Hello,

We run motion-control courses and lend the hardware to universities for a term at a time. We need a small desktop robot that balances on two wheels, each at the end of a leg that can bend and stretch. Please plan for 400 a year.

Students must be able to control height, sideways lean and wheel position separately. We want at least 80 mm of height change, and 30 mm of wheel movement fore and aft at mid height. Our course has a gate 240 mm wide and 140 mm high, a 10 degree ramp, and a straight run at 1.5 m/s. The robot carries only itself and should weigh no more than 700 g.

It will be handled roughly in classrooms at 10 to 30 °C. Expect a 50 N thumb on top and a 20 N sideways knock at a wheel axle. If it falls over or loses its radio signal, the drives must stop by themselves. One switch must cut all power.

Two things are fixed, because we stock them. The wheels are 1:10 model-car wheels, 67 mm across and 27 mm wide, with a 12 mm hexagon socket and a 4 mm bore. The batteries are three-cell lithium packs, 34 x 18 x 52 mm, 12.6 V when full, with an XT30 plug and a balance lead. Students change packs many times a day, so that must need no tools.

Things will break. A student should be able to exchange a whole leg in 15 minutes with screwdrivers, hex keys and side cutters.

Parts should cost us no more than 220 euros a robot. We may revise the course after a year, so any up-front spending has to be recovered on the first 400.

Regards,
Course hardware purchasing

The designer's answer:

**What the gate and the ramp ask for**

I size everything at the 700 g limit. That is 6.9 N, or 3.43 N on each leg. The 10 degree ramp asks 6.9 × sin 10° × 0.0335 / 2 = 0.020 N m of each wheel. At 1.5 m/s a 67 mm wheel turns at about 430 rpm. The hard case for the legs is a bent stance, because the knees then stand far out from the hips. The hard case for the joints is the 20 N knock with the leg stretched.

**A leg that keeps its servos in the body**

Height and fore-and-aft position need two driven axes per leg. The obvious leg has one servo at the hip and one at the knee. With a 60 mm thigh and the wheel under the hip, the knee servo holds 60 mm × 3.43 N = 0.21 N m at the gate. The micro servos I can afford give about 0.15 N m lasting and 0.4 N m at stall. The knee servo would also ride on the leg with its lead flexing.

I choose a five-bar loop instead: two hips 40 mm apart, two thighs, and two shanks that meet at the axle. All four servos stay in the body and share the load.

Link lengths matter more than I expected. Four equal 80 mm links reach as far as 60 and 100 mm, but at the gate their shanks lie so flat that each hip needs about 0.35 N m. With 60 mm thighs and 100 mm shanks, and the axle in its standing place 13 mm behind the middle of the hips, the worst load is on the rear hip in a half crouch, about 150 mm high. Its knee carries 2.11 N upward at 55.8 mm and 1.70 N rearward at 22.1 mm, which is 0.155 N m. That counts the whole 700 g. The legs don't lift the wheels, wheel motors and shanks, an estimated 230 g, so the standing load is about 0.10 N m, inside the 0.15.

Overall height is the axle's drop below the hips plus 52 mm. Drops of 68 to 158 mm therefore give 120 to 210 mm. At the top, hip and axle are 159.3 mm apart against 160 for a straight leg, so the controller must stop there. There is no hard stop.

**A wheel held on both sides**

Both shanks could sit inboard of the wheel, but then the small bearings of the wheel motor would have to hold the wheel alone. I make the body T-shaped instead. The nose is 49 mm wide and carries the front hips; the crossbar is 146 mm wide and carries the rear ones. The front shank then passes inside the wheel and the rear shank outside it, like a fork. The track is 155 mm. Width is 210 mm over the outer shanks and 213 mm over the knee screw heads.

A geared wheel motor would be stronger, but gear play sits right where the balance loop works. A 2208 gimbal motor drives each wheel directly, with 0.04 N m lasting against the ramp's 0.020. At 80 rpm/V and 11.1 V it runs at 890 rpm unloaded, about twice what the straight asks. A magnet on its shaft faces a sensor board inboard of the shank.

**Keeping the knock out of the servo**

The knock gives 20 N × 0.158 m = 3.2 N m, about 1.6 N m a hip if they share it. A thigh screwed straight to the servo horn would put that into a shaft guided over some 4.5 mm of plastic case, which means about 350 N. So each hip has its own housing with two 17 × 23 × 4 bearings at 5 mm pitch. Shared, the couple is about 320 N a bearing; if one hip took it all, 630 N, too near a static rating of about 660 N to rely on. The servo horn sits inside the bearings' printed shaft and gives torque only.

Each knee has a flanged 12 × 18 bearing in the thigh and a 3 × 10 bearing in a boss on the thigh's inboard face, 12.6 mm away. A flat thigh would leave only 4.6 mm and room for a 3 × 8 bearing. If one knee took the whole knock, that bearing would see 20 N × 100 mm / 4.6 mm = 435 N, against a usual static rating of about 180 N. Over 12.6 mm it is 159 N, and a 3 × 10 bearing is usually rated at about 220 N. The M3 screw clamps through a steel spacer, so the plastic can't creep and loosen it. A 10 × 15 bearing in the outer shank closes the loop at the axle.

**Fourteen shapes, four hundred robots**

There are 29 structural plastic pieces in 14 shapes. Even at an assumed 3,000 euros a mould, moulding costs 42,000 euros, or 105 euros a robot on the first 400. That is nearly half the cost aim. I print them all from filament, which also lets the course change.

Printed bores vary, so bearing seats and journals have 0.2 mm of room and small crush ribs that take 0.08 mm of interference on the diameter. Shoulders hold the rings along the axis. Each bearing piece is laid so that its seats print upright.

PLA is stiff and cheap, and most pieces use it. It softens near 60 °C. The firmware limits a wheel motor's loss to 2 W, an estimated 30 °C rise, which in a 30 °C room reaches that point. The inner shank, wheel adapter and encoder spacer are screwed to the motor, so they are PETG.

**Power, boards and the leg cable**

The pack slides from behind into a cradle under the floor, and a sprung tongue latches behind it. Its XT30 plugs in through an opening in the rear wall, below the rocker switch. Three 66 × 38 mm boards stack in the crossbar: wheel drivers with the fuse, processors, and servo supply with the inertial sensor. One enable line, pulled low by default, shuts off the wheel bridges and the servo supply on a fall or radio loss.

Motor and encoder leads run down each leg in one 8 mm spiral wrap. It hangs in a bow of 24 mm radius or more and is tied at the floor and at the inner shank, so leg movement doesn't pull on the plugs.

**Building it and taking a leg off**

Servos go into the tub first, then the receiver, board stack, switch and cradle. Hips are built on the bench and pushed onto the splines with the servos at mid travel. Legs follow, then the cables, then the lid with its eight screws. A thigh fits its hip on a hexagon with one corner cut off, so it goes on one way only. To remove a leg, open the lid, pull two plugs, cut the floor tie and undo two thigh screws.

**Check against the brief**

- Separate control of height, lean and wheel position: met by layout, with two driven hips a leg; unequal legs lean the body. A lean loads the lower leg more, so how long its servos can hold it is to be tested.
- Height change of 80 mm: met, 90 mm.
- Wheel movement of 30 mm at mid height: met, 45 mm each way within the hip limits.
- Gate of 240 × 140 mm: met, 213 mm wide and about 120 mm high in the crouch.
- Ramp: met, 0.020 N m against 0.04 lasting.
- 1.5 m/s: to be tested, since balancing needs speed in reserve.
- 700 g: met by estimate, about 620 g, to be weighed once the prints' infill is fixed. My own aim was 540 g; the second bearing in each hip is part of the excess.
- 50 N on the lid: to be tested. Each crossed rib takes 25 N over 71 mm. With its ends free to turn it sees about 49 MPa, close to PLA's strength; with firm ends, half that. The lid's 1.4 mm ribs must be deeper. The push also puts 25 N × 0.155 / 3.43 = 1.1 N m on a rear hip, against 0.4 at stall, so the legs give way and the servo gears need protection.
- 20 N knock: to be tested. The hip bearings hold by calculation if the hips share it, 320 N against about 660 N; for one hip alone their 5 mm pitch must grow. The knee bearings hold, with 159 N (20 N × 100 mm / 12.6 mm) against about 220 N, even if one knee takes the whole knock. That case also bends the knee's screw and spacer to about 390 MPa, so a soft spacer may stay bent and a harder steel must be specified; shared, it is half. The knees, the printed hips and the hips' small screws need proof.
- Pack change without tools: met by layout. The latch's forces, an estimated 11 N to release and about 30 N to push past, and its life are to be tested.
- Rough handling at 10 to 30 °C: to be tested with falls. PETG softens near 80 °C, above the motors' 60; the hip servos' heat in the PLA tub must be worked out.
- Leg exchange in 15 minutes: to be timed.
- Stock wheels and packs: met at nominal size, with an 11.8 mm hexagon, an M3 axle screw and 35.4 × 18.4 × 52.2 mm for the pack. Real packs' spread must be measured.
- One switch for all power: met, the rocker feeds every rail. Automatic stop: to be tested with the firmware.
- 220 euros: not costed. Printing, micro servos and direct drive serve it, but the bought parts and 11,600 prints a year must be priced.
- Up-front spending recovered on the first 400: not costed, but there are no moulds to pay off.

Three weak spots stay open. The hips have no brake, so the body sinks onto its tyres when switched off; the buyer must be asked whether that will do. The servo headers aren't keyed, so wire colours must be checked until keyed ones replace them. And the horn pocket leaves thin walls in the hip shaft, 0.9 mm at the horn's tips, which a smaller horn must thicken.

design.py (build123d, millimetres) builds the pieces and their assembly, and ends with product, the parts list, where each made piece names the folder of its shop programs. Its other words: bodies: what moves as one, the first standing still; joins: how the copies of a body hold; joints: a tree, each at 0 in the pose drawn; loops: pins that close a linkage; rolls: how it runs on the floor; cables: drawn only; order: each copy with the way it comes from, and how far; show: about six seconds of the product at work; along: threaded on before the wire is fixed; limbs: a latch, tab or flap that bends as part of its piece; yearly: how many are made in a year; spec: the ratings, loads, sizes and flows of such a product; drives: what moves each axis; balances: it walks, flies, swims or balances. Part 1 of 2:

FILE: design.py
"""Small wheeled biped with five-bar legs: printed frame, four hip servos, two direct-drive wheels."""
import math

from build123d import *


# Linkage. All axes run along x, the nose points to -y, and heights "over the hips" start at the hip line.
THIGH, SHANK, HIP_PITCH = 60, 100, 40
AXLE_Y, DROP = 13, 133  # where the axle stands behind and below the middle of the hips
TYRE_D, TYRE_W, TRACK = 67, 27, 155
HIP_Z = TYRE_D / 2 + DROP

# Fits and holes of the prints, which are used as they leave the printer. A bearing's seat or journal has SLIP of room,
# taken up by crush ribs that stand PRESS into the ring. The ribs only centre a ring; shoulders hold it along its axis.
PRESS, SLIP, LEAD_IN, EDGE = 0.08, 0.2, 0.4, 0.8
CRUSH_D, SEAT_RIBS, JOURNAL_RIBS = 1.2, 8, 6
PILOT_16, PILOT_2, CLEAR_2, CLEAR_25, CLEAR_3 = 1.3, 1.6, 2.3, 2.8, 3.3
COARSE_16, COARSE_2, COARSE_25 = 2, 2.6, 3.1  # ISO 273 coarse, for patterns whose places scatter from piece to piece
INSERT_25, INSERT_3, INSERT_L, INSERT_WALL = 3.5, 4, 4, 2

# Body
TOP, BODY_H, LID_T, CORNER = 18.5, 47, 2, 1
BOTTOM, RIM_Z = TOP - BODY_H, TOP - LID_T
NOSE_W, NOSE_Y, BAR_W, BAR_Y, BACK_Y = 49, -43, 146, -0.5, 55.5
WALL, FLOOR, APRON_T = 1.8, 1.6, 1.8
FLOOR_Z = BOTTOM + FLOOR
LID_RIB, LID_SPINE, LID_RIB_H, LID_LIP = 4, 7, 1.4, (1.8, 3.6)  # under the lid's bars
TAB_T, TAB_H, TAB_W = 4.4, 9, 8  # the lid's tabs inside the walls
PAD_W, PAD_T, PAD_FOOT = 27, 5, 8  # thick part of a wall round its servo
WINDOW_LOW, WINDOW_HIGH, FRONT_WINDOW, REAR_WINDOW = -21, 9.5, (35.5, 63.5), (42.5, 64)
END_WINDOW, END_WINDOW_Y, END_SCREW_PITCH = (15, 25), 43.5, 9
NOSE_SCREW_X, REAR_SCREW_X, LID_SCREW_Z = 15, 34, 11.5
BAR_TRUSS, BAR_TRUSS_AT, NOSE_TRUSS, NOSE_TRUSS_Y, RIB, TRUSS_R = (59, 39), (34.5, 27), (32, 33), -17.5, 7, 2.5
NOSE_VENT, STACK_VENT, SIDE_VENT, SIDE_VENT_AT = (20, 35), (28, 34), (24, 24), (53, 17)  # in the floor

# Rear wall: the opening round the battery's plug
PORT, PORT_Z = (44, 16), -18.5
PORT_Y = BACK_Y - WALL - 0.3  # mouths of the rear sockets
USB_X, USB_HOLE = 25.5, (14, 7.4)  # clears a USB-C plug's 12.35 x 6.5 body
SWITCH, SWITCH_AT, SWITCH_TABS = (19, 12.7, 11), (-20, 0.5), (7, 6)
BALANCE_PLUG, BALANCE_X = (4.2, 7.5, 12.4), -33  # parked in a slot of the wall

# Battery and cradle
CRADLE_W, CRADLE_H, CRADLE_L, CRADLE_Y, CRADLE_T, CRADLE_WALL, CRADLE_FLOOR = 39, 24, 63, BAR_Y, 2, 1.8, 2.4
CRADLE_SLOT, CRADLE_SLOT_Z = (35, 11), -9
CRADLE_SCREWS = [(x, y) for x in (-23, 23) for y in (14, 32)]
FLANGE_W, FLANGE_L = 53, 39
BATTERY, PAD, RAIL = (34, 52, 18), (24, 10, 5), (2, 3.2)  # the pad is squeezed to 3.6
LATCH_W, LATCH_ROOT, LATCH_H, LATCH_SLIT = 20, 16, 6.6, 2

# Hip servo: a 23 x 12 micro case with lug holes 28 apart and a spline of 20 teeth
SERVO_L, SERVO_W, SERVO_BACK, SERVO_FRONT, SERVO_SHAFT = 23.4, 12, 18, 6, 5.9
SERVO_MID = SERVO_L / 2 - SERVO_SHAFT
LUG_PITCH, LUG_L, LUG_T = 28, 32, 2
UPPER_LUG, LOWER_LUG = SERVO_MID - LUG_PITCH / 2, SERVO_MID + LUG_PITCH / 2
LEAD_NOTCH, NUT_2 = (1.4, 4), (4, 1.6)  # way for the servo's lead, and the M2 nut behind it
SERVO_BOSS, BOSS_D, SPLINE_TIP, SPLINE_D, SPLINE_TEETH = 8.5, 11.4, 12, 4.9, 20
HORN_D, HORN_ARM, HORN_HUB, HORN_PCD, HORN_Z, HORN_T = 14.8, 4, 7, 11, 11.4, 2

# Ball bearings as bore, outside, width
HIP_BEARING, KNEE_BEARING, BACK_BEARING, PIVOT_BEARING = (17, 23, 4), (12, 18, 4), (3, 10, 4), (10, 15, 4)
KNEE_FLANGE, RING_EDGE = (19.5, 0.8), 0.2
SHOULDER, SHOULDER_H = 1.6, 0.4  # on the diameter, so that it touches one ring only

# Hip, measured outward from the wall. Two bearings carry the leg, and the servo gives torque only
HOUSING_D, HOUSING_L, HOUSING_SLOT, HOUSING_SLOT_L = 32, 16, 12.6, 11
HOUSING_PCD, HOUSING_GRIP = 27.6, 14.6
HIP_RINGS_Z, ADAPTER_T = (7.4, 12.4), 1
KEY, KEY_CUT, KEY_L, HUB_FLOOR = 14, 7.3, 2.8, 1.4  # the hexagon that drives the thigh
LINK_T, KNEE_GAP = 7, KNEE_FLANGE[1] + SHOULDER_H
THIGH_X = HIP_RINGS_Z[1] + HIP_BEARING[2] + SHOULDER_H
SHANK_X = THIGH_X + LINK_T + KNEE_GAP

# Links
HUB_D, KNEE_D, HUB_HOLE, HUB_PCD = 30, 24, 8, 23.5
CHORD, SPINE, BRACE, BRACE_AT, BRACE_ANGLE, HUB_RING, KNEE_RING = 2.5, 4.5, 4, 38, 42, 19.5, 14.5
SHANK_W, BLEND_R = 18, 50
OUTER_EYE, OUTER_HOLE, RETAINER_PCD, RETAINER_T = 27.5, 13, 21.5, 3
OUTER_SLOTS, OUTER_SLOT_W = ((18, 40), (57, 82)), 6.5
INNER_EYE, INNER_SLOTS, INNER_SLOT_W = 36, ((21, 40), (51, 70)), 7.5
CUP_H, CUP_FLOOR, CUP_SLIT = 7.4, 2.4, (13, 2.4)
PLUG_WAY = (5.5, 9)  # passes the motor's plug beside the cup
KNEE_SPACER, JOURNAL_L, WASHER_T = (3.1, 4, 20), 2.8, 0.5
BACK_BOSS, BACK_SEAT = 18, 3.2  # diameter of the boss on the thigh's inboard face, and depth of the back bearing's seat in it
WEB_Z = LINK_T + KNEE_GAP + LINK_T - KNEE_SPACER[2]  # where the spacer meets the back bearing, from the thigh's inboard face

# Wheel motor: a 2208 gimbal motor with M2.5 holes at 16 and 19 in its base and M2 holes at 12 x 12 in its rotor
MOTOR_D, MOTOR_L, MOTOR_BASE, MOTOR_SHAFT, MOTOR_PILOT = 28, 23.5, 6, 4, 2.5
STATOR_D, STATOR_L, STATOR_Z, TEETH, POLES = 22, 8, 9.5, 12, 14
BASE_LONG, BASE_SHORT, ROTOR_HOLES = 19, 16, 12
BASE_HOLES = [(k * BASE_LONG / 2, 0) for k in (-1, 1)] + [(0, k * BASE_SHORT / 2) for k in (-1, 1)]
MAGNET_D, MAGNET_T, MAGNET_Z = 6, 2.5, -3.2
ENCODER_D, ENCODER_PCD, ENCODER_GAP, BOARD_T = 36, 30.5, 3.6, 1.6

# Wheel: a 1:10 touring car rim with a 12 hexagon and a 52 tyre seat
SEAT_D, RIM_W, BARREL_T, SPOKES, HEX, HEX_DEPTH = 52, 26, 2, 6, 12, 5
HEX_FLOOR, HUB_FACE = 7, 10  # outward from the middle of the tyre
TREAD_PITCHES, GROOVE_W, GROOVE_DEPTH = 44, 0.9, 0.7
DRIVE_FLANGE_D, DRIVE_FLANGE_T, CAP_D, CAP_T, FOAM = 23, 3, 12, 1, (4.5, 22)

# Places along x on one side
INNER_X, OUTER_X = NOSE_W / 2 + SHANK_X, BAR_W / 2 + SHANK_X
CUP_X = INNER_X - CUP_H
MOTOR_X = CUP_X + CUP_FLOOR
ROTOR_X = MOTOR_X + MOTOR_L
ENCODER_X = CUP_X - ENCODER_GAP - BOARD_T
HEX_X, HUB_X = TRACK / 2 + HEX_FLOOR, TRACK / 2 + HUB_FACE
CAP_X = OUTER_X + PIVOT_BEARING[2]

# Board stack, its tray and the receiver
BOARD_L, BOARD_W, BOARD_Y, BOARD_HOLES, STACK_GAP = 66, 38, 22.5, (59, 31), 11
TRAY_T, TRAY_POST, TRAY_SCREW_X, BOARD_TAB = 1.6, 6, 37, 15
FLOOR_BOSS, BOSS_FIT, BOSS_ROOM = INSERT_3 + 2 * INSERT_WALL, 0.4, 1.4  # the play on the diameter of a boss that locates the tray, and of one that only passes it
DRIVER_Z, MAIN_Z, SERVO_BOARD_Z = (FLOOR_Z + TRAY_POST + k * (BOARD_T + STACK_GAP) for k in range(3))
RECEIVER, RECEIVER_Y, RECEIVER_Z = (30, 6, 18), -10.6, -10
CLIP_ARM, CLIP_BARB, CLIP_LIP, CLIP_GAP, CLIP_SCREW_X = 1.6, 0.6, 1.2, 22, 13.8
STACK_HEADER_Y, STACK_WAYS, STACK_SOCKET_H, PIN_PITCH, PIN, PIN_L = -15, 11, 8.5, 2.54, 0.64, 6

# Sockets as width, depth, height, and how far the plug stands out
XT30, PH_3, SH_3, SH_5, SERVO_PLUG = (10.2, 14.8, 5.2, 8), (7.9, 7.6, 4.8, 2.5), (5, 4.25, 2.9, 2), (7, 4.25, 2.9, 2), (7.8, 14, 2.5)
USB_C, PLUG_GRIP = (8.9, 7.3, 3.2), 0.03
# Where their mouths lie along the stack's side edges
PHASE_Y, SENSOR_Y, FRONT_SERVO_Y, REAR_SERVO_Y, RADIO_Y, SERVO_HEADER_X = -7.3, 7, -7.8, 1, 8.9, 26.5
ENCODER_SOCKET_R, SH_SET_IN, SWITCH_PADS, XT30_PINS = 16.5, 0.7, ((-28.5, 8.5), (-28.5, 3.1)), (13.1, 5)

# Leg cable in its spiral wrap, and the tie that holds it on the web between the shank's slots, low enough to clear the folded thigh
WRAP_D, TIE_AT, TIE_SKEW, TIE_W, TIE_T = 8, 45, 30, 2.5, 1
ANCHOR_X, ANCHOR_Y = 47, 42  # a second tie holds it to the floor and keeps its pull off the plugs

LOW = (Align.CENTER, Align.CENTER, Align.MIN)
HIGH = (Align.CENTER, Align.CENTER, Align.MAX)
SIDES = (-1, 1)
FLIP = Rot(180, 0, 0)


def knee_of(hip_y, way):
    """The knee that joins a hip to the axle; way is -1 for a knee that points forward."""
    span = math.hypot(AXLE_Y - hip_y, DROP)
    angle = math.atan2(-DROP, AXLE_Y - hip_y) + way * math.acos((THIGH**2 + span**2 - SHANK**2) / (2 * THIGH * span))
    return hip_y + THIGH * math.cos(angle), HIP_Z + THIGH * math.sin(angle)


FRONT_HIP, REAR_HIP, AXLE = (-HIP_PITCH / 2, HIP_Z), (HIP_PITCH / 2, HIP_Z), (AXLE_Y, TYRE_D / 2)
FRONT_KNEE, REAR_KNEE = knee_of(FRONT_HIP[0], -1), knee_of(REAR_HIP[0], 1)
HIPS = [(s, w / 2, hip, knee) for w, hip, knee in ((NOSE_W, FRONT_HIP, FRONT_KNEE), (BAR_W, REAR_HIP, REAR_KNEE)) for s in SIDES]


def frame(side, x, start, toward):
    """A link's place: origin on the axis at start, x along the link, z outboard."""
    return Plane((side * x, *start), (0, toward[0] - start[0], toward[1] - start[1]), (side, 0, 0)).location


def wall_place(x, y, z, out):
    """A place on an upright wall; its z points out of the body."""
    return Plane((x, y, z), (-out[1], out[0], 0), (*out, 0)).location


NOSE_SCREWS = [wall_place(s * NOSE_SCREW_X, NOSE_Y, LID_SCREW_Z, (0, -1)) for s in SIDES]
REAR_SCREWS = [wall_place(s * REAR_SCREW_X, BACK_Y, LID_SCREW_Z, (0, 1)) for s in SIDES]
END_SCREWS = [wall_place(s * BAR_W / 2, END_WINDOW_Y + k * END_SCREW_PITCH / 2, LID_SCREW_Z, (s, 0)) for s in SIDES for k in SIDES]


def circles(part, diameter, z):
    """The circular edges of that diameter at that height."""
    return [e for e in part.edges().filter_by(GeomType.CIRCLE) if abs(2 * e.radius - diameter) < 0.01 and abs(e.arc_center.Z - z) < 0.01]


def turned(*points):
    """The half section of a round piece, as (diameter, z) corners."""
    with BuildSketch(Plane.XZ, mode=Mode.PRIVATE) as section:
        with BuildLine():
            Polyline(*[(d / 2, z) for d, z in points], close=True)
        make_face()
    return section.sketch


def crush_rib(length):
    """Stands on z = 0; the ring comes over its tapered end"""
    with BuildPart(mode=Mode.PRIVATE) as rib:
        revolve(turned((0, 0), (CRUSH_D, 0), (CRUSH_D, length - CRUSH_D / 2), (CRUSH_D / 2, length), (0, length)))
    return rib.part


def in_seat(diameter, start=0):
    return PolarLocations((diameter - PRESS + CRUSH_D) / 2, SEAT_RIBS, start)


def on_journal(diameter):
    return PolarLocations((diameter + PRESS - CRUSH_D) / 2, JOURNAL_RIBS)


def t_outline(front, inset=0):
    """The body's plan: crossbar and nose."""
    with BuildSketch(mode=Mode.PRIVATE) as plan:
        with Locations((0, (BAR_Y + BACK_Y) / 2)):
            Rectangle(BAR_W - 2 * inset, BACK_Y - BAR_Y - 2 * inset)
        with Locations((0, (front + BACK_Y) / 2)):
            Rectangle(NOSE_W - 2 * inset, BACK_Y - front - 2 * inset)
        fillet(plan.vertices(), CORNER)
    return plan.sketch


def x_truss(length, width):
    """Four rounded triangles between two crossed ribs."""
    with BuildSketch(mode=Mode.PRIVATE) as windows:
        Rectangle(length, width)
        for way in SIDES:
            Rectangle(2 * length, RIB, rotation=way * math.degrees(math.atan2(width, length)), mode=Mode.SUBTRACT)
        fillet(windows.vertices(), TRUSS_R)
    return windows.sketch


def make_tub():
    front = NOSE_Y + APRON_T
    with BuildPart() as tub:
        with BuildSketch(Plane.XY.offset(BOTTOM)):
            add(t_outline(front))
        extrude(amount=RIM_Z - BOTTOM)
        with BuildSketch(Plane.XY.offset(FLOOR_Z)):
            add(t_outline(front, WALL))
        extrude(amount=BODY_H, mode=Mode.SUBTRACT)

        # Servo seats. The lugs lie too near the window for a thread in the wall, so each has a trapped nut; the lead passes a notch under the upper one
        for side, wall, (y, _), _ in HIPS:
            seat = Plane(frame(side, wall, (y, 0), (y, -1)))
            with BuildSketch(seat):
                with BuildLine():
                    Polyline((-PAD_W / 2, 0), (-PAD_W / 2, PAD_W / 2), (PAD_W / 2, PAD_W / 2), (-FLOOR_Z, PAD_FOOT / 2), (-FLOOR_Z, 0))
                    mirror(about=Plane.XZ)
                make_face()
            extrude(amount=-PAD_T)
            with BuildSketch(seat):
                with Locations((SERVO_MID, 0)):
                    Rectangle(SERVO_L + 2 * SLIP, SERVO_W + 2 * SLIP)
                with Locations((-SERVO_SHAFT - SLIP, 0)):
                    Rectangle(*LEAD_NOTCH, align=(Align.MAX, Align.CENTER))
                with Locations((UPPER_LUG, 0), (LOWER_LUG, 0)):
                    Circle(CLEAR_2 / 2)
                with PolarLocations(HOUSING_PCD / 2, 4, 45):
                    Circle(PILOT_2 / 2)
            extrude(amount=-PAD_T, mode=Mode.SUBTRACT)
            with BuildSketch(seat), Locations((SERVO_MID, 0)):
                Rectangle(SERVO_L + 2 * (SLIP + LEAD_IN), SERVO_W + 2 * (SLIP + LEAD_IN))
            extrude(amount=-LEAD_IN, taper=45, mode=Mode.SUBTRACT)
            with BuildSketch(seat.offset(-PAD_T)), Locations((UPPER_LUG, 0), (LOWER_LUG, 0)):
                RegularPolygon((NUT_2[0] + SLIP) / 2, 6, major_radius=False, rotation=30)
            extrude(amount=NUT_2[1], mode=Mode.SUBTRACT)

        # Windows of the crossbar
        height, middle = WINDOW_HIGH - WINDOW_LOW, (WINDOW_HIGH + WINDOW_LOW) / 2
        for (near, far), y in ((FRONT_WINDOW, BAR_Y), (REAR_WINDOW, BACK_Y)):
            with Locations(*[(s * (near + far) / 2, y, middle) for s in SIDES]):
                Box(far - near, 2 * WALL, height, mode=Mode.SUBTRACT)
        with Locations(*[(s * BAR_W / 2, END_WINDOW_Y, WINDOW_LOW) for s in SIDES]):
            Box(2 * WALL, *END_WINDOW, align=LOW, mode=Mode.SUBTRACT)
        with Locations((0, front, middle)):
            Box(20, 2 * WALL, height, mode=Mode.SUBTRACT)

        # Rear wall: room for finger and thumb round the XT30, and cut-outs for the USB lead, a KCD1 rocker and the balance plug
        with BuildSketch(Plane.XZ.offset(-BACK_Y)):
            with Locations((0, PORT_Z)):
                Rectangle(*PORT)
            with Locations((USB_X, MAIN_Z + BOARD_T + USB_C[2] / 2)):
                RectangleRounded(*USB_HOLE, 1.5)
            with Locations(SWITCH_AT):
                Rectangle(SWITCH[0] + SLIP, SWITCH[1] + SLIP)
            with Locations((BALANCE_X, PORT_Z)):
                Rectangle(BALANCE_PLUG[0] + SLIP, BALANCE_PLUG[2] + SLIP)
        extrude(amount=WALL, mode=Mode.SUBTRACT)
        with Locations(wall_place(BALANCE_X, BACK_Y - WALL, PORT_Z, (0, 1))):
            with GridLocations(BALANCE_PLUG[0] - PRESS + CRUSH_D, BALANCE_PLUG[2] / 2, 2, 2):
                add(crush_rib(WALL))
            with GridLocations(0, BALANCE_PLUG[2] - PRESS + CRUSH_D, 1, 2):
                add(crush_rib(WALL))
        with Locations(*REAR_SCREWS, *END_SCREWS):
            Cylinder(CLEAR_3 / 2, WALL, align=HIGH, mode=Mode.SUBTRACT)

        # Bosses for the inserts behind the nose face, sloped underneath
        for side in SIDES:
            with BuildSketch(Plane.YZ.offset(side * NOSE_SCREW_X)):
                with BuildLine():
                    Polyline((front, RIM_Z), (front + PAD_T, RIM_Z), (front + PAD_T, RIM_Z - TAB_H), (front, RIM_Z - TAB_H - PAD_T), close=True)
                make_face()
            extrude(amount=TAB_W / 2, both=True)
        with Locations(*NOSE_SCREWS):
            Cylinder(INSERT_3 / 2, APRON_T + PAD_T, align=HIGH, mode=Mode.SUBTRACT)

        # Floor: bosses for the cradle, holes for tray, clip and ties, and vents
        with Locations(*[(x, y, BOTTOM) for x, y in CRADLE_SCREWS]):
            Cylinder(FLOOR_BOSS / 2, PAD_T, align=LOW)
            Cylinder(INSERT_3 / 2, PAD_T, align=LOW, mode=Mode.SUBTRACT)
        with BuildSketch(Plane.XY.offset(BOTTOM)):
            with Locations(*[(s * TRAY_SCREW_X, BOARD_Y) for s in SIDES]):
                Circle(COARSE_2 / 2)
            with Locations(*[(s * CLIP_SCREW_X, RECEIVER_Y) for s in SIDES]):
                Circle(CLEAR_2 / 2)
            with Locations(*[(s * SIDE_VENT_AT[0], SIDE_VENT_AT[1]) for s in SIDES]):
                RectangleRounded(*SIDE_VENT, 4)
            with Locations((0, FRONT_HIP[0])):
                RectangleRounded(*NOSE_VENT, 4)
            with Locations((0, BOARD_Y)):
                RectangleRounded(*STACK_VENT, 4)
            with Locations(*[(s * ANCHOR_X, ANCHOR_Y) for s in SIDES]), GridLocations(WRAP_D + TIE_T + 1, 0, 2, 1):
                Rectangle(TIE_T + 1, TIE_W + 1)
        extrude(amount=FLOOR, mode=Mode.SUBTRACT)
    return tub.part


def make_lid():
    trusses = (BAR_TRUSS, [(s * BAR_TRUSS_AT[0], BAR_TRUSS_AT[1]) for s in SIDES]), (NOSE_TRUSS, [(0, NOSE_TRUSS_Y)])
    with BuildPart() as lid:
        with BuildSketch(Plane.XY.offset(RIM_Z)):
            add(t_outline(NOSE_Y))
        extrude(amount=LID_T)
        with BuildSketch(Plane.XY.offset(RIM_Z)):
            with Locations((0, NOSE_Y + APRON_T / 2)):
                Rectangle(NOSE_W, APRON_T)
            add(t_outline(NOSE_Y), mode=Mode.INTERSECT)
        extrude(amount=BOTTOM - RIM_Z)
        with BuildSketch(Plane.XY.offset(RIM_Z)):
            with Locations(*[(s * REAR_SCREW_X, BACK_Y - WALL - TAB_T / 2) for s in SIDES]):
                Rectangle(TAB_W, TAB_T)
            with Locations(*[(s * (BAR_W / 2 - WALL - TAB_T / 2), END_WINDOW_Y) for s in SIDES]):
                Rectangle(TAB_T, END_SCREW_PITCH + TAB_W)
        extrude(amount=-TAB_H)
        chamfer(lid.edges().filter_by_position(Axis.Z, RIM_Z - TAB_H - 0.1, RIM_Z - TAB_H + 0.1).filter_by(Plane.XY), LEAD_IN)
        with BuildSketch(Plane.XY.offset(RIM_Z)):
            for (length, width), places in trusses:
                with Locations(*places):
                    for way in SIDES:
                        SlotCenterToCenter(math.hypot(length, width), LID_RIB, rotation=way * math.degrees(math.atan2(width, length)))
            with Locations((0, (NOSE_TRUSS_Y + NOSE_TRUSS[1] / 2 + BAR_TRUSS_AT[1] - BAR_TRUSS[1] / 2) / 2)):
                Rectangle(NOSE_TRUSS[0] + LID_RIB, LID_SPINE)
            with Locations((0, BAR_TRUSS_AT[1])):
                Rectangle(LID_SPINE, BAR_TRUSS[1] + 2 * LID_RIB)
        extrude(amount=-LID_RIB_H)
        # Lips inside the crossbar's front and rear walls locate the lid and stiffen its rim
        inset = WALL + SLIP + LID_LIP[0] / 2
        for y, length in ((BAR_Y + inset, BAR_W - 2 * inset), (BACK_Y - inset, 2 * REAR_SCREW_X)):
            with Locations((0, y, RIM_Z)):
                Box(length, *LID_LIP, align=HIGH)
        chamfer(lid.faces().sort_by(Axis.Z)[-1].outer_wire().edges(), 0.6)
        with BuildSketch(Plane.XY.offset(RIM_Z)):
            for size, places in trusses:
                with Locations(*places):
                    add(x_truss(*size))
        extrude(amount=LID_T, mode=Mode.SUBTRACT)
        with Locations(*NOSE_SCREWS):
            Cylinder(CLEAR_3 / 2, APRON_T, align=HIGH, mode=Mode.SUBTRACT)
        with Locations(*REAR_SCREWS, *END_SCREWS):
            Cylinder(INSERT_3 / 2, WALL + TAB_T, align=HIGH, mode=Mode.SUBTRACT)
    return lid.part


def make_cradle():
    """Origin: middle of the front face's upper edge."""
    inside, floor, stop = CRADLE_W - 2 * CRADLE_WALL, CRADLE_FLOOR - CRADLE_H, CRADLE_T + BATTERY[1] + SLIP
    with BuildPart() as cradle:
        with BuildSketch(Plane.XZ) as end:
            Rectangle(CRADLE_W, CRADLE_H, align=(Align.CENTER, Align.MAX))
            fillet(end.vertices().group_by(Axis.Y)[0], 2.5)
        extrude(amount=-CRADLE_L)
        # The pack slides in from behind on two rails, and the pad lifts it against the tub
        with BuildSketch(Plane.XZ.offset(-CRADLE_T)):
            Rectangle(inside, -floor, align=(Align.CENTER, Align.MAX))
            with Locations(*[(s * (BATTERY[0] / 2 - 1.5 * RAIL[0]), floor) for s in SIDES]):
                Rectangle(*RAIL, align=(Align.CENTER, Align.MIN), mode=Mode.SUBTRACT)
        extrude(amount=-CRADLE_L, mode=Mode.SUBTRACT)
        # A tongue of the floor latches behind the pack, unstressed. The pack comes in over its ramp of 25 degrees, and a thumb presses it down with 11 N
        with BuildSketch(Plane.XY.offset(floor)), Locations((0, CRADLE_L)), GridLocations(LATCH_W + LATCH_SLIT, 0, 2, 1):
            SlotOverall(2 * (CRADLE_L - LATCH_ROOT), LATCH_SLIT, rotation=90)
        extrude(amount=-CRADLE_FLOOR, mode=Mode.SUBTRACT)
        with BuildSketch(Plane.YZ):
            with BuildLine():
                Polyline((stop, floor), (stop, floor + LATCH_H), (stop + 1, floor + LATCH_H), (CRADLE_L, floor + RAIL[1] - SLIP), (CRADLE_L, floor), close=True)
            make_face()
        extrude(amount=LATCH_W / 2, both=True)
        with BuildSketch(Plane.XY):
            with Locations((0, FLANGE_L / 2)):
                Rectangle(FLANGE_W, FLANGE_L)
            Rectangle(CRADLE_W, 2 * CRADLE_L, mode=Mode.SUBTRACT)
            with Locations(*[(x, y - CRADLE_Y) for x, y in CRADLE_SCREWS]):
                Circle(CLEAR_3 / 2, mode=Mode.SUBTRACT)
        extrude(amount=-CRADLE_T)
        with BuildSketch(Plane.XZ):
            with Locations((0, CRADLE_SLOT_Z)):
                RectangleRounded(*CRADLE_SLOT, 2.5)
        extrude(amount=-CRADLE_T, mode=Mode.SUBTRACT)
        with BuildSketch(Plane.YZ):
            with Locations((CRADLE_L / 2, -CRADLE_H / 2)):
                SlotOverall(CRADLE_L - 14, 7)
        extrude(amount=CRADLE_W, both=True, mode=Mode.SUBTRACT)
    return cradle.part


def make_hip_housing():
    _, outside, width = HIP_BEARING
    bore, neck, inboard, outboard = outside + SLIP, outside - SHOULDER, HIP_RINGS_Z[0] + width, HIP_RINGS_Z[1]
    cone = inboard - RING_EDGE - SLIP / 2
    with BuildPart() as housing:
        Cylinder(HOUSING_D / 2, HOUSING_L, align=LOW)
        chamfer(circles(housing, HOUSING_D, HOUSING_L), LEAD_IN)
        # Seats of two 6703 bearings with a shoulder between them; its underside is a cone that meets the ring's edge
        revolve(turned((0, 0), (bore + 2 * LEAD_IN, 0), (bore, LEAD_IN), (bore, cone), (neck, cone + (bore - neck) / 2), (neck, outboard), (bore, outboard),
                       (bore, HOUSING_L - LEAD_IN), (bore + 2 * LEAD_IN, HOUSING_L), (0, HOUSING_L)), mode=Mode.SUBTRACT)
        with Locations(Pos(0, 0, inboard) * FLIP), in_seat(outside):
            add(crush_rib(width))
        with Locations((0, 0, outboard)), in_seat(outside, 180 / SEAT_RIBS):
            add(crush_rib(HOUSING_L - outboard - LEAD_IN))
        # The slot fits over the servo's case and clocks the housing
        with BuildSketch(Plane.YZ):
            RectangleRounded(HOUSING_SLOT, 2 * HOUSING_SLOT_L, 2.5)
        extrude(amount=HOUSING_D, both=True, mode=Mode.SUBTRACT)
        with Locations((0, 0, HOUSING_GRIP)), PolarLocations(HOUSING_PCD / 2, 4, 45):
            Cylinder(CLEAR_2 / 2, HOUSING_GRIP, align=HIGH, mode=Mode.SUBTRACT)
            Box(6, 4.2, HOUSING_L, align=LOW, mode=Mode.SUBTRACT)
    return housing.part


def horn_cross(play=0):
    with BuildSketch(mode=Mode.PRIVATE) as cross:
        for angle in (45, 135):
            SlotOverall(HORN_D + play, HORN_ARM + play, rotation=angle)
        Circle((HORN_HUB + play) / 2)
    return cross.sketch


def key_outline(play=0):
    """A hexagon without the corner that points to the knee, so that a thigh goes on one way only."""
    with BuildSketch(mode=Mode.PRIVATE) as key:
        RegularPolygon((KEY + play) / 2, 6, major_radius=False)
        with Locations((KEY_CUT + play / 2, 0)):
            Rectangle(KEY, KEY, align=(Align.MIN, Align.CENTER), mode=Mode.SUBTRACT)
    return key.sketch


def make_horn_adapter():
    """The hip's shaft, with the horn screwed inside it; z is measured from the wall"""
    bore, _, width = HIP_BEARING
    journal, flange, start, end, tip = bore - SLIP, bore + SHOULDER, HIP_RINGS_Z[0], HIP_RINGS_Z[1] + width, THIGH_X + KEY_L
    pocket, hub = BOSS_D + 4 * SLIP, HORN_HUB + SLIP
    with BuildPart() as adapter:
        with BuildSketch(Plane.XY.offset(start)):
            add(key_outline())
        extrude(amount=tip - start)
        chamfer(adapter.edges().group_by(Axis.Z)[-1], LEAD_IN)
        revolve(turned((0, start - ADAPTER_T), (flange, start - ADAPTER_T), (flange, start), (journal, start), (journal, end - SLIP), (journal - 2 * SLIP, end), (0, end)))
        with Locations((0, 0, start)), on_journal(bore):
            add(crush_rib(end - start - SLIP))
        revolve(turned((0, 0), (pocket, 0), (pocket, HORN_Z - (pocket - hub) / 2), (hub, HORN_Z), (0, HORN_Z)), mode=Mode.SUBTRACT)
        extrude(horn_cross(SLIP), amount=HORN_Z + HORN_T, mode=Mode.SUBTRACT)
        with Locations((0, 0, HORN_Z + HORN_T)), PolarLocations(HORN_PCD / 2, 4, 45):
            Cylinder(PILOT_2 / 2, 4.6, align=LOW, mode=Mode.SUBTRACT)
        with Locations((0, 0, tip)):
            Cylinder(INSERT_3 / 2, INSERT_L + 1, align=HIGH, mode=Mode.SUBTRACT)
    return adapter.part


def thigh_outline(inset=0):
    hub, knee = HUB_D / 2 - inset, KNEE_D / 2 - inset
    lean = math.asin((hub - knee) / THIGH)
    a, b = (hub * math.sin(lean), hub * math.cos(lean)), (THIGH + knee * math.sin(lean), knee * math.cos(lean))
    with BuildSketch(mode=Mode.PRIVATE) as outline:
        with BuildLine():
            Line(a, b)
            ThreePointArc(b, (THIGH + knee, 0), (b[0], -b[1]))
            Line((b[0], -b[1]), (a[0], -a[1]))
            ThreePointArc((a[0], -a[1]), (-hub, 0), a)
        make_face()
    return outline.sketch


def make_thigh():
    """Origin: hip axis on the inboard face."""
    seat, back = KNEE_BEARING[1] + SLIP, BACK_BEARING[1] + SLIP
    neck, end = back - SHOULDER, WEB_Z - BACK_SEAT
    floor = LINK_T + KNEE_FLANGE[1] - KNEE_BEARING[2] - 3 * SHOULDER_H
    with BuildPart() as thigh:
        extrude(thigh_outline(), amount=LINK_T, dir=(0, 0, 1))
        chamfer(thigh.edges().group_by(Axis.Z)[-1], EDGE)
        chamfer(thigh.edges().group_by(Axis.Z)[0], 0.3)
        with BuildSketch() as truss:
            add(thigh_outline(CHORD))
            Circle(HUB_RING, mode=Mode.SUBTRACT)
            with Locations((THIGH, 0)):
                Circle(KNEE_RING, mode=Mode.SUBTRACT)
                Rectangle(2 * THIGH, SPINE, mode=Mode.SUBTRACT)
            with Locations((BRACE_AT, 0)):
                for way in SIDES:
                    Rectangle(20, BRACE, rotation=way * BRACE_ANGLE, align=(Align.MAX, Align.CENTER), mode=Mode.SUBTRACT)
            fillet(truss.vertices(), 0.5)
        extrude(amount=LINK_T, mode=Mode.SUBTRACT)
        with Locations((0, 0, KEY_L + HUB_FLOOR)):
            Cylinder(HUB_HOLE / 2, LINK_T, align=LOW, mode=Mode.SUBTRACT)
        with PolarLocations(HUB_PCD / 2, 6, 30):
            Cylinder(PILOT_2 / 2, LINK_T, align=LOW, mode=Mode.SUBTRACT)
        # Shoulder for the hip bearing, and the socket for the key with two ribs on each flat. Its floor stops on the key,
        # so the screw's clamp does not pass through the balls
        Cylinder((HIP_BEARING[0] + SHOULDER) / 2, SHOULDER_H, align=HIGH)
        extrude(key_outline(SLIP), amount=KEY_L, both=True, mode=Mode.SUBTRACT)
        with Locations(Pos(0, 0, KEY_L) * FLIP), PolarLocations((KEY - PRESS + CRUSH_D) / 2, 6, 30), GridLocations(0, 4, 1, 2):
            add(crush_rib(KEY_L))
        Cylinder(CLEAR_3 / 2, LINK_T, align=LOW, mode=Mode.SUBTRACT)
        # Seats of the knee's F6701 and 623 bearings. A boss holds the 623 far inboard, which keeps a knock's couple small;
        # the cone between the seats prints without support when the outboard face lies down
        with Locations((THIGH, 0)):
            Cylinder(BACK_BOSS / 2, BACK_SEAT - WEB_Z, align=HIGH)
        seats = turned((0, end), (back + 2 * LEAD_IN, end), (back, end + LEAD_IN), (back, WEB_Z), (neck, WEB_Z), (neck, floor - (seat - neck) / 2),
                       (seat, floor), (seat, LINK_T - LEAD_IN), (seat + 2 * SLIP, LINK_T), (0, LINK_T))
        revolve(Pos(THIGH, 0) * seats, axis=Axis((THIGH, 0, 0), (0, 0, 1)), mode=Mode.SUBTRACT)
        with Locations((THIGH, 0, floor - SLIP)), in_seat(KNEE_BEARING[1]):
            add(crush_rib(LINK_T - floor + SLIP))
        with Locations(Pos(THIGH, 0, WEB_Z) * FLIP), in_seat(BACK_BEARING[1]):
            add(crush_rib(BACK_SEAT - LEAD_IN))
    return thigh.part


def shank_outline(eye, slots, slot_w):
    """A round-ended bar that blends into its eye; origin at the knee."""
    with BuildSketch(mode=Mode.PRIVATE) as outline:
        with Locations((SHANK / 2, 0)):
            SlotCenterToCenter(SHANK, SHANK_W)
        with Locations((SHANK, 0)):
            Circle(eye / 2)
        fillet(outline.vertices().filter_by_position(Axis.X, SHANK / 2, SHANK - 1), BLEND_R)
        for start, end in slots:
            with Locations(((start + end) / 2, 0)):
                SlotOverall(end - start, slot_w, mode=Mode.SUBTRACT)
    return outline.sketch


def knee_journal():
    """Shoulder and ribbed journal for the F6701 bearing"""
    bore = KNEE_BEARING[0]
    journal, end = bore - SLIP, -SHOULDER_H - JOURNAL_L
    with BuildPart(mode=Mode.PRIVATE) as stub:
        revolve(turned((0, 0), (bore + SHOULDER, 0), (bore + SHOULDER, -SHOULDER_H), (journal, -SHOULDER_H), (journal, end + LEAD_IN), (journal - 2 * LEAD_IN, end), (0, end)))
        with Locations(Pos(0, 0, -SHOULDER_H) * FLIP), on_journal(bore):
            add(crush_rib(JOURNAL_L - SLIP))
    return stub.part


def make_outer_shank():
    """Origin: knee axis on the inboard face."""
    _, outside, width = PIVOT_BEARING
    seat = outside + SLIP
    with BuildPart() as shank:
        extrude(shank_outline(OUTER_EYE, OUTER_SLOTS, OUTER_SLOT_W), amount=LINK_T)
        chamfer(shank.faces().sort_by(Axis.Z)[-1].outer_wire().edges(), EDGE)
        chamfer(shank.faces().sort_by(Axis.Z)[0].outer_wire().edges(), LEAD_IN)
        add(knee_journal())
        Hole((KNEE_SPACER[1] + SLIP) / 2)
        # The pivot eye, with the seat of a 6700 bearing behind it
        eye = turned((0, 0), (seat + 2 * LEAD_IN, 0), (seat, LEAD_IN), (seat, width), (OUTER_HOLE, width), (OUTER_HOLE, LINK_T), (0, LINK_T))
        revolve(Pos(SHANK, 0) * eye, axis=Axis((SHANK, 0, 0), (0, 0, 1)), mode=Mode.SUBTRACT)
        with Locations(Pos(SHANK, 0, width) * FLIP), in_seat(outside):
            add(crush_rib(width - LEAD_IN))
        # Pilots for the retainer's 1.6 screws, midway between the seat and the eye's edge
        with Locations((SHANK, 0)), PolarLocations(RETAINER_PCD / 2, 6):
            Cylinder(PILOT_16 / 2, LINK_T, align=LOW, mode=Mode.SUBTRACT)
    return shank.part


def make_inner_shank():
    """Origin: knee axis on the inboard face."""
    floor = CUP_FLOOR - CUP_H
    with BuildPart() as shank:
        extrude(shank_outline(INNER_EYE, INNER_SLOTS, INNER_SLOT_W), amount=LINK_T)
        chamfer(shank.faces().sort_by(Axis.Z)[-1].outer_wire().edges(), EDGE)
        add(knee_journal())
        Hole((KNEE_SPACER[1] + SLIP) / 2)
        with Locations((SHANK, 0)):
            Cylinder(INNER_EYE / 2, CUP_H, align=HIGH)
        chamfer(circles(shank, INNER_EYE, -CUP_H), EDGE)
        # The cup pilots the motor's base and clears its bell
        pilot, room = MOTOR_D + SLIP, MOTOR_D + 2
        cup = turned((0, -CUP_H), (MAGNET_D + 2, -CUP_H), (MAGNET_D + 2, floor), (pilot, floor), (pilot, -1), (room, 0), (room, LINK_T), (0, LINK_T))
        revolve(Pos(SHANK, 0) * cup, axis=Axis((SHANK, 0, 0), (0, 0, 1)), mode=Mode.SUBTRACT)
        with Locations(*[(SHANK + x, y, -CUP_H) for x, y in BASE_HOLES]):
            Cylinder(COARSE_25 / 2, CUP_FLOOR, align=LOW, mode=Mode.SUBTRACT)
        # Slit for the phase leads
        slit = -CUP_SLIT[1] - 1.2
        with Locations((SHANK - INNER_EYE / 2 + 2, 0, slit)):
            Box(10, *CUP_SLIT, align=LOW, mode=Mode.SUBTRACT)
        # It is open to the cup's mouth: the plug goes through first, and the leads follow as the motor sinks
        with BuildSketch(Plane.XY.offset(slit)), Locations((SHANK - INNER_EYE / 2, 0)):
            RectangleRounded(2 * PLUG_WAY[0], PLUG_WAY[1], 1)
        extrude(amount=LINK_T - slit, mode=Mode.SUBTRACT)
    return shank.part


def make_retainer():
    """Shuts the pivot bearing in; origin on the face that meets the shank."""
    with BuildPart() as retainer:
        revolve(turned((OUTER_HOLE, 0), (OUTER_EYE, 0), (OUTER_EYE, LEAD_IN - RETAINER_T), (OUTER_EYE - 2 * LEAD_IN, -RETAINER_T), (OUTER_HOLE + 2 * LEAD_IN, -RETAINER_T), (OUTER_HOLE, LEAD_IN - RETAINER_T)))
        with PolarLocations(RETAINER_PCD / 2, 6):
            Cylinder(COARSE_16 / 2, RETAINER_T, align=HIGH, mode=Mode.SUBTRACT)
    return retainer.part


def make_wheel_adapter():
    """From the rotor's face to the rim's 12 hexagon"""
    length = HEX_X - ROTOR_X
    with BuildPart() as adapter:
        with BuildSketch():
            RegularPolygon((HEX - SLIP) / 2, 6, major_radius=False)
        extrude(amount=length)
        chamfer(adapter.edges().group_by(Axis.Z)[-1], LEAD_IN)
        Cylinder(DRIVE_FLANGE_D / 2, DRIVE_FLANGE_T, align=LOW)
        revolve(turned((0, 0), (MOTOR_SHAFT + 1, 0), (MOTOR_SHAFT + SLIP, LEAD_IN), (MOTOR_SHAFT + SLIP, MOTOR_PILOT + 1), (INSERT_3, MOTOR_PILOT + 1.5), (INSERT_3, length), (0, length)), mode=Mode.SUBTRACT)
        with GridLocations(ROTOR_HOLES, ROTOR_HOLES, 2, 2):
            Cylinder(COARSE_2 / 2, DRIVE_FLANGE_T, align=LOW, mode=Mode.SUBTRACT)
    return adapter.part


def make_axle_spacer():
    """From the rim's hub into the pivot bearing"""
    bore, _, width = PIVOT_BEARING
    journal, shoulder = bore - SLIP, OUTER_X - HUB_X
    with BuildPart() as spacer:
        revolve(turned((CLEAR_3, 0), (14, 0), (14, 3), (bore + SHOULDER, 5), (bore + SHOULDER, shoulder), (journal, shoulder), (journal, shoulder + width - LEAD_IN), (journal - 2 * LEAD_IN, shoulder + width), (CLEAR_3, shoulder + width)))
        with Locations((0, 0, shoulder)), on_journal(bore):
            add(crush_rib(width - LEAD_IN))
    return spacer.part


def make_encoder_spacer():
    """Two posts on a ring that clears the magnet; origin on the cup's floor"""
    with BuildPart() as spacer:
        with BuildSketch():
            Circle(5.2)
            Rectangle(BASE_LONG, 4)
            Circle(MAGNET_D / 2 + 1, mode=Mode.SUBTRACT)
        extrude(amount=-1)
        with GridLocations(BASE_LONG, 0, 2, 1):
            Cylinder(2.7, ENCODER_GAP, align=HIGH)
            Cylinder(CLEAR_25 / 2, ENCODER_GAP, align=HIGH, mode=Mode.SUBTRACT)
    return spacer.part


def make_board_tray():
    """A frame that drops over the floor's bosses and carries the stack. A hole and a slot on the front bosses locate it"""
    front_right, rear_right, front_left, rear_left = [(x, y - BOARD_Y) for x, y in CRADLE_SCREWS]
    with BuildPart() as tray:
        with BuildSketch():
            RectangleRounded(BOARD_L, BOARD_W, 3.5)
            SlotCenterToCenter(2 * TRAY_SCREW_X, 7)
            RectangleRounded(32, BOARD_W - 10, 4, mode=Mode.SUBTRACT)
            with Locations(front_right):
                Circle((FLOOR_BOSS + BOSS_FIT) / 2, mode=Mode.SUBTRACT)
            with Locations(front_left):
                SlotOverall(FLOOR_BOSS + BOSS_ROOM, FLOOR_BOSS + BOSS_FIT, mode=Mode.SUBTRACT)
            with Locations(rear_right, rear_left):
                Circle((FLOOR_BOSS + BOSS_ROOM) / 2, mode=Mode.SUBTRACT)
        extrude(amount=TRAY_T)
        with GridLocations(*BOARD_HOLES, 2, 2):
            Cylinder(INSERT_25 / 2 + INSERT_WALL, TRAY_POST, align=LOW)
            Cylinder(INSERT_25 / 2, TRAY_POST, align=LOW, mode=Mode.SUBTRACT)
        with GridLocations(2 * TRAY_SCREW_X, 0, 2, 1):
            Cylinder(2.6, TRAY_POST, align=LOW)
            Cylinder(PILOT_2 / 2, TRAY_POST, align=LOW, mode=Mode.SUBTRACT)
    return tray.part


def make_receiver_clip():
    """Holds the receiver behind the front servos. The barbs slope both ways and let go at about 8 N,
    when a finger pushes up between the legs; origin on the floor under the receiver"""
    half, shelf = RECEIVER[0] / 2 + SLIP / 2, RECEIVER_Z - FLOOR_Z
    top, depth, barb = shelf + RECEIVER[2], RECEIVER[1] + SLIP, CLIP_BARB + SLIP / 2
    with BuildPart() as clip:
        with BuildSketch(Plane.XZ.offset(depth / 2)):
            with BuildLine():
                Polyline((CLIP_GAP / 2, 0), (half + CLIP_ARM, 0), (half + CLIP_ARM, top + 3), (half + 0.6, top + 3), (half - barb, top + barb + 0.4), (half - barb, top + barb),
                         (half, top), (half, shelf), (CLIP_GAP / 2, shelf), close=True)
            make_face()
            mirror(about=Plane.YZ)
        extrude(amount=-depth - CLIP_LIP)
        with BuildSketch(Plane.XZ.offset(-depth / 2)), Locations((0, shelf)):
            Rectangle(2 * half - 2, RECEIVER[2] - 6, align=(Align.CENTER, Align.MIN))
            Rectangle(CLIP_GAP, RECEIVER[2] - 4, mode=Mode.SUBTRACT)
        extrude(amount=-CLIP_LIP)
        with GridLocations(2 * CLIP_SCREW_X, 0, 2, 1):
            Cylinder(PILOT_2 / 2, 8, align=LOW, mode=Mode.SUBTRACT)
    return clip.part


def stack_board(tab_x=None, wire_holes=()):
    """A tab carries a socket out to the rear wall."""
    with BuildPart() as board:
        with BuildSketch() as outline:
            Rectangle(BOARD_L, BOARD_W)
            if tab_x is not None:
                with Locations((tab_x, 0)):
                    Rectangle(BOARD_TAB, PORT_Y - BOARD_Y, align=(Align.CENTER, Align.MIN))
            fillet(outline.vertices(), 2)
            for diameter, places in wire_holes:
                with Locations(*places):
                    Circle(diameter / 2, mode=Mode.SUBTRACT)
            with GridLocations(*BOARD_HOLES, 2, 2):
                Circle(2.7 / 2, mode=Mode.SUBTRACT)
        extrude(amount=BOARD_T)
    return board.part


def make_driver_board():
    return stack_board(0, [(1.6, SWITCH_PADS), (2.6, [(k * XT30_PINS[1] / 2, PORT_Y - BOARD_Y - XT30_PINS[0]) for k in SIDES])])


def make_main_board():
    return stack_board(USB_X)


def make_servo_board():
    return stack_board()


def make_encoder_board():
    with BuildPart() as board:
        with BuildSketch():
            Circle(ENCODER_D / 2)
            with GridLocations(BASE_LONG, 0, 2, 1):
                Circle(2.7 / 2, mode=Mode.SUBTRACT)
            with PolarLocations(ENCODER_PCD / 2, 4, 45):
                Circle(2.2 / 2, mode=Mode.SUBTRACT)
        extrude(amount=BOARD_T)
    return board.part


# Bought units, at catalogue sizes


def spline_outline(diameter):
    with BuildSketch(mode=Mode.PRIVATE) as spline:
        Polygon(*[Vector(diameter / 2 - 0.3 * (k % 2), 0).rotate(Axis.Z, 180 * k / SPLINE_TEETH) for k in range(2 * SPLINE_TEETH)], align=None)
    return spline.sketch


def make_servo_case():
    """Origin: shaft axis, under the lugs; x points to the motor end."""
    with BuildPart() as case:
        with BuildSketch(Plane.XY.offset(-SERVO_BACK)), Locations((SERVO_MID, 0)):
            RectangleRounded(SERVO_L, SERVO_W, 0.8)
        extrude(amount=SERVO_BACK + SERVO_FRONT)
        with BuildSketch(), Locations((SERVO_MID, 0)):
            RectangleRounded(LUG_L, SERVO_W, 1)
            with GridLocations(LUG_PITCH, 0, 2, 1):
                Circle(1.1, mode=Mode.SUBTRACT)
        extrude(amount=LUG_T)
        with BuildSketch(Plane.XY.offset(SERVO_FRONT)):
            Circle(BOSS_D / 2)
        extrude(amount=SERVO_BOSS - SERVO_FRONT)
        # Seams of the three-part case, and its four screws
        for z in (-SERVO_BACK + 3.5, -3):
            with BuildSketch(Plane.XY.offset(z)), Locations((SERVO_MID, 0)):
                Rectangle(SERVO_L + 1, SERVO_W + 1)
                RectangleRounded(SERVO_L - 0.4, SERVO_W - 0.4, 0.6, mode=Mode.SUBTRACT)
            extrude(amount=0.3, mode=Mode.SUBTRACT)
        with Locations((SERVO_MID, 0, -SERVO_BACK)), GridLocations(SERVO_L - 4, SERVO_W - 4, 2, 2):
            Cylinder(1.2, 0.6, align=LOW, mode=Mode.SUBTRACT)
        Cylinder(SPLINE_D / 2 + 0.05, SERVO_BOSS, align=LOW, mode=Mode.SUBTRACT)
        with Locations((0, 0, 1)):
            Cylinder(4.5, 3, align=LOW, mode=Mode.SUBTRACT)
    return case.part


def make_servo_output():
    with BuildPart() as output:
        revolve(turned((0, 1.05), (8.8, 1.05), (8.8, 3.95), (SPLINE_D, 3.95), (SPLINE_D, SERVO_BOSS), (0, SERVO_BOSS)))
        with BuildSketch(Plane.XY.offset(SERVO_BOSS)):
            add(spline_outline(SPLINE_D))
        extrude(amount=SPLINE_TIP - SERVO_BOSS)
        with Locations((0, 0, SPLINE_TIP)):
            Cylinder(2.5 / 2, 5.5, align=HIGH, mode=Mode.SUBTRACT)
    return output.part


def make_horn():
    """Tight on the spline, whose tip stays clear of the socket's floor."""
    mouth = SERVO_BOSS + LEAD_IN
    with BuildPart() as horn:
        with BuildSketch(Plane.XY.offset(HORN_Z)):
            add(horn_cross())
            with PolarLocations(HORN_PCD / 2, 4, 45):
                Circle(1.05, mode=Mode.SUBTRACT)
        extrude(amount=HORN_T)
        with Locations((0, 0, HORN_Z)):
            Cylinder(HORN_HUB / 2, HORN_Z - mouth, align=HIGH)
        with BuildSketch():
            add(spline_outline(SPLINE_D - PLUG_GRIP))
        extrude(amount=SPLINE_TIP + LEAD_IN, mode=Mode.SUBTRACT)
        with Locations((0, 0, mouth)):
            Cone(SPLINE_D / 2 + SLIP, SPLINE_D / 2 - 2 * SLIP, 3 * SLIP, align=LOW, mode=Mode.SUBTRACT)
        Cylinder(CLEAR_25 / 2, HORN_Z + HORN_T, align=LOW, mode=Mode.SUBTRACT)
    return horn.part


def make_inner_ring(bore, outside, width):
    section = 0.28 * (outside - bore)
    land, ridge = bore + section, outside - section - 0.1
    with BuildPart() as ring:
        revolve(turned((bore, 0), (land, 0), (land, 1), (ridge, 1), (ridge, width - 1), (land, width - 1), (land, width), (bore, width)))
    return ring.part

def make_outer_ring(bore, outside, width, flange=None):
    """With both seals."""
    section = 0.28 * (outside - bore)
    race, lip = outside - section, bore + section + 0.1
    with BuildPart() as ring:
        revolve(turned((outside, 0), (outside, width), (race, width), (race, width - 0.3), (lip, width - 0.3), (lip, width - 0.95), (race, width - 0.95), (race, 0.95), (lip, 0.95), (lip, 0.3), (race, 0.3), (race, 0)))
        chamfer(circles(ring, outside, 0) + circles(ring, outside, width), RING_EDGE)
        if flange:
            revolve(turned((race, width), (flange[0], width), (flange[0], width - flange[1]), (race, width - flange[1])))
    return ring.part


def make_motor_stator():
    """Base, bearing tube and the wound 12-tooth stack; origin on the mounting face."""
    with BuildPart() as stator:
        revolve(turned((MOTOR_SHAFT + 0.1, 1.5), (9, 1.5), (9, 0), (MOTOR_D - 1, 0), (MOTOR_D, 0.5), (MOTOR_D, MOTOR_BASE), (10, MOTOR_BASE), (10, MOTOR_L - 4.05), (MOTOR_SHAFT + 0.1, MOTOR_L - 4.05)))
        with BuildSketch(Plane.XY.offset(STATOR_Z)):
            Circle(STATOR_D / 2)
            Circle(STATOR_D / 2 - 0.9, mode=Mode.SUBTRACT)
            with PolarLocations(STATOR_D / 2, TEETH, 180 / TEETH):
                Rectangle(3, 1.2, mode=Mode.SUBTRACT)
            with PolarLocations(7.5, TEETH):
                Rectangle(5.6, 1.6)
            Circle(6)
            Circle(4.5, mode=Mode.SUBTRACT)
        extrude(amount=STATOR_L)
        with Locations((0, 0, STATOR_Z + STATOR_L / 2)), PolarLocations(8.2, TEETH):
            Box(3.2, 3.1, STATOR_L + 3)
        with Locations(*BASE_HOLES):
            Cylinder(2.5 / 2, MOTOR_BASE - 0.5, align=LOW, mode=Mode.SUBTRACT)
    return stator.part


def make_motor_rotor():
    """Bell, 14 magnets and the shaft, whose collar takes the sensor magnet."""
    skirt, roof, ring = MOTOR_BASE + 0.5, MOTOR_L - 3.5, MOTOR_D - 2.4
    with BuildPart() as rotor:
        revolve(turned((0, MAGNET_Z + MAGNET_T), (MAGNET_D, MAGNET_Z + MAGNET_T), (MAGNET_D, 1.45), (MOTOR_SHAFT, 1.45), (MOTOR_SHAFT, MOTOR_L - 4), (7, MOTOR_L - 4), (7, roof), (ring, roof), (ring, skirt),
                       (MOTOR_D, skirt), (MOTOR_D, MOTOR_L - 1), (MOTOR_D - 2, MOTOR_L), (MOTOR_SHAFT, MOTOR_L), (MOTOR_SHAFT, MOTOR_L + MOTOR_PILOT - 0.4), (MOTOR_SHAFT - 0.8, MOTOR_L + MOTOR_PILOT), (0, MOTOR_L + MOTOR_PILOT)))
        with Locations((0, 0, STATOR_Z)), PolarLocations(STATOR_D / 2 + 1.1, POLES):
            Box(1.6, 4, STATOR_L, align=LOW)
        with Locations((0, 0, MOTOR_L - 1.2)), PolarLocations(MOTOR_D / 2, 8, 22.5):
            Box(3, 5, 2, align=HIGH, mode=Mode.SUBTRACT)
        with Locations((0, 0, MOTOR_L)), GridLocations(ROTOR_HOLES, ROTOR_HOLES, 2, 2):
            Cylinder(1, MOTOR_L - roof, align=HIGH, mode=Mode.SUBTRACT)
    return rotor.part


def make_magnet():
    with BuildPart() as magnet:
        Cylinder(MAGNET_D / 2, MAGNET_T, align=LOW)
    return magnet.part


def make_rim():
    """Origin: middle of the tyre; z outboard."""
    half, inside = RIM_W / 2, SEAT_D - 2 * BARREL_T
    with BuildPart() as rim:
        revolve(turned((inside + 1.6, -half), (SEAT_D, -half), (SEAT_D, half), (inside + 1.6, half), (inside, half - 1.5), (inside, 1.5 - half)))
        with BuildSketch(Plane.XY.offset(HUB_FACE - 3)), PolarLocations(inside / 4 + 2, SPOKES):
            Rectangle(inside / 2 - 2.6, 6.5)
        extrude(amount=3)
        with Locations((0, 0, HUB_FACE)):
            Cylinder(9, HUB_FACE - HEX_FLOOR + HEX_DEPTH, align=HIGH)
            Cylinder(2, HUB_FACE, align=HIGH, mode=Mode.SUBTRACT)
        with BuildSketch(Plane.XY.offset(HEX_FLOOR)):
            RegularPolygon(HEX / 2, 6, major_radius=False)
        extrude(amount=-HEX_DEPTH, mode=Mode.SUBTRACT)
    return rim.part


def make_tyre():
    radius, half, seat = TYRE_D / 2, TYRE_W / 2, SEAT_D / 2
    with BuildPart() as tyre:
        with BuildSketch(Plane.XZ) as section:
            with BuildLine():
                Polyline((seat, 0.5 - half), (seat + 2, -half), (radius, -half), (radius, half), (seat + 2, half), (seat, half - 0.5), close=True)
            make_face()
            fillet(section.vertices().group_by(Axis.X)[-1], 2.5)
            with Locations((seat, 0)):
                Rectangle(FOAM[0], FOAM[1], align=(Align.MIN, Align.CENTER), mode=Mode.SUBTRACT)
            with Locations((radius, 0)):
                Rectangle(2 * GROOVE_DEPTH, GROOVE_W, mode=Mode.SUBTRACT)
            with Locations((radius, -7.6), (radius, 7.6)):
                Rectangle(2 * GROOVE_DEPTH - 0.4, 0.5, mode=Mode.SUBTRACT)
        revolve()
        # Chevrons and shoulder notches, staggered by half a pitch
        for way in SIDES:
            with PolarLocations(0, TREAD_PITCHES, 90 * (1 + way) / TREAD_PITCHES):
                with Locations(Pos(radius, 0, way * 4.2) * Rot(way * 42, 0, 0)):
                    Box(2 * GROOVE_DEPTH, GROOVE_W, 7.4, mode=Mode.SUBTRACT)
                with Locations(Pos(radius - 0.2, -0.6, way * 11.2) * Rot(way * 10, -way * 14, 0)):
                    Box(3, GROOVE_W, 6, mode=Mode.SUBTRACT)
    return tyre.part


def make_tube(bore, outside, length, align=LOW):
    """Washers, spacers, inserts and the tyre's foam ring."""
    with BuildPart() as tube:
        Cylinder(outside / 2, length, align=align)
        Cylinder(bore / 2, length, align=align, mode=Mode.SUBTRACT)
    return tube.part


def make_block(size, edge):
    """Battery, pad, balance plug and receiver."""
    with BuildPart() as block:
        Box(*size, align=LOW)
        fillet(block.edges(), edge)
    return block.part


def make_screw(d, length, head_d, head_h, drive="cross", pointed=False):
    """Origin under the head, shank toward -z."""
    tip, point = (0.2 * d, 0.8 * d) if pointed else (0.77 * d, 0.12 * d)
    crown, rim = (0.45 * head_d, 0.15 * head_h) if drive == "hex" else (0.6 * head_d, 0.42 * head_h)
    with BuildPart() as screw:
        with BuildSketch(Plane.XZ):
            with BuildLine():
                Polyline((crown / 2, head_h), (0, head_h), (0, -length), (tip / 2, -length), (d / 2, point - length), (d / 2, 0), (head_d / 2, 0), (head_d / 2, rim))
                RadiusArc((head_d / 2, rim), (crown / 2, head_h), -0.4 * head_d)
            make_face()
        revolve()
        with BuildSketch(Plane.XY.offset(head_h)):
            if drive == "hex":
                RegularPolygon(d / 3, 6, major_radius=False)
            else:
                for angle in (0, 90):
                    Rectangle(0.5 * head_d, 0.12 * head_d, rotation=angle)
        extrude(amount=-0.6 * head_h, mode=Mode.SUBTRACT)
    return screw.part


def make_locknut():
    with BuildPart() as nut:
        with BuildSketch():
            RegularPolygon(5.5 / 2, 6, major_radius=False)
        extrude(amount=4)
        revolve(turned((3, 0), (5.5, 0), (6.4, 0.35), (6.4, 2.05), (5.2, 2.4), (5.2, 3.4), (4.4, 4), (3, 4)), mode=Mode.INTERSECT)
    return nut.part


def make_nut():
    with BuildPart() as nut:
        with BuildSketch():
            RegularPolygon(NUT_2[0] / 2, 6, major_radius=False, rotation=30)
            Circle(1, mode=Mode.SUBTRACT)
        extrude(amount=NUT_2[1])
    return nut.part


def make_standoff():
    with BuildPart() as standoff:
        with BuildSketch():
            RegularPolygon(4.7 / 2, 6, major_radius=False)
        extrude(amount=STACK_GAP)
        Cylinder(2.5 / 2, 6, align=HIGH)
        with Locations((0, 0, STACK_GAP)):
            Cylinder(2.5 / 2, 7, align=HIGH, mode=Mode.SUBTRACT)
    return standoff.part


def plug_section(width, height, play=0):
    """The nose of a plug, with a key along one side."""
    with BuildSketch(Plane.YZ, mode=Mode.PRIVATE) as nose:
        with Locations((0, height / 2)):
            Rectangle(width - 1.6 + play, height - 1.2 + play)
            with Locations((width / 2 - 0.8, 0)):
                Rectangle(0.8 + play, 0.6 + play)
    return nose.sketch


def make_socket(width, depth, height, _):
    """Origin on the board under the mouth, which faces +x."""
    with BuildPart() as socket:
        Box(depth, width, height, align=(Align.MAX, Align.CENTER, Align.MIN))
        extrude(plug_section(width, height), amount=0.65 * depth, dir=(-1, 0, 0), mode=Mode.SUBTRACT)
    return socket.part


def make_plug(width, depth, height, out):
    with BuildPart() as plug:
        with Locations((0, 0, 0.2)):
            Box(out, width, height - 0.4, align=(Align.MIN, Align.CENTER, Align.MIN))
        extrude(plug_section(width, height, PLUG_GRIP), amount=0.6 * depth, dir=(-1, 0, 0))
    return plug.part


def make_usb_socket():
    """Origin on the board under the mouth, which faces +x; opening and tongue of a USB-C receptacle."""
    width, depth, height = USB_C
    with BuildPart() as socket:
        with BuildSketch(Plane.YZ), Locations((0, height / 2)):
            RectangleRounded(width, height, 1.4)
        extrude(amount=-depth)
        with BuildSketch(Plane.YZ), Locations((0, height / 2)):
            SlotOverall(8.34, 2.56)
        extrude(amount=-6.2, mode=Mode.SUBTRACT)
        with Locations((-1, 0, height / 2)):
            Box(depth - 1, 6.7, 0.7, align=(Align.MAX, Align.CENTER, Align.CENTER))
    return socket.part


def make_servo_header():
    """Three angled pins at 2.54."""
    width, _, height = SERVO_PLUG
    with BuildPart() as header:
        Box(PIN_PITCH, width, height, align=(Align.MAX, Align.CENTER, Align.MIN))
        with Locations((1, 0, height / 2)), GridLocations(0, PIN_PITCH, 1, 3):
            Box(10, PIN, PIN)
        with Locations((-4, 0)), GridLocations(0, PIN_PITCH, 1, 3):
            Box(PIN, PIN, (height + PIN) / 2, align=LOW)
    return header.part


def make_servo_plug():
    width, length, height = SERVO_PLUG
    with BuildPart() as plug:
        Box(length, width, height, align=(Align.MIN, Align.CENTER, Align.MIN))
        chamfer(plug.edges().filter_by(Axis.X).group_by(Axis.Z)[-1], 0.5)
        with Locations((0, 0, height / 2)), GridLocations(0, PIN_PITCH, 1, 3):
            Box(14, PIN - PLUG_GRIP, PIN - PLUG_GRIP, mode=Mode.SUBTRACT)
    return plug.part


def make_stack_socket():
    """Stands on the lower board."""
    with BuildPart() as socket:
        Box(STACK_WAYS * PIN_PITCH, 2 * PIN_PITCH, STACK_SOCKET_H, align=LOW)
        with Locations((0, 0, STACK_SOCKET_H)), GridLocations(PIN_PITCH, PIN_PITCH, STACK_WAYS, 2):
            Box(PIN - PLUG_GRIP, PIN - PLUG_GRIP, PIN_L + 1, align=HIGH, mode=Mode.SUBTRACT)
    return socket.part


def make_stack_header():
    """Hangs under the upper board. On the main board these pins are the long tails of its socket"""
    with BuildPart() as header:
        Box(STACK_WAYS * PIN_PITCH, 2 * PIN_PITCH, STACK_GAP - STACK_SOCKET_H, align=HIGH)
        with GridLocations(PIN_PITCH, PIN_PITCH, STACK_WAYS, 2):
            Box(PIN, PIN, STACK_GAP - STACK_SOCKET_H + PIN_L, align=HIGH)
    return header.part
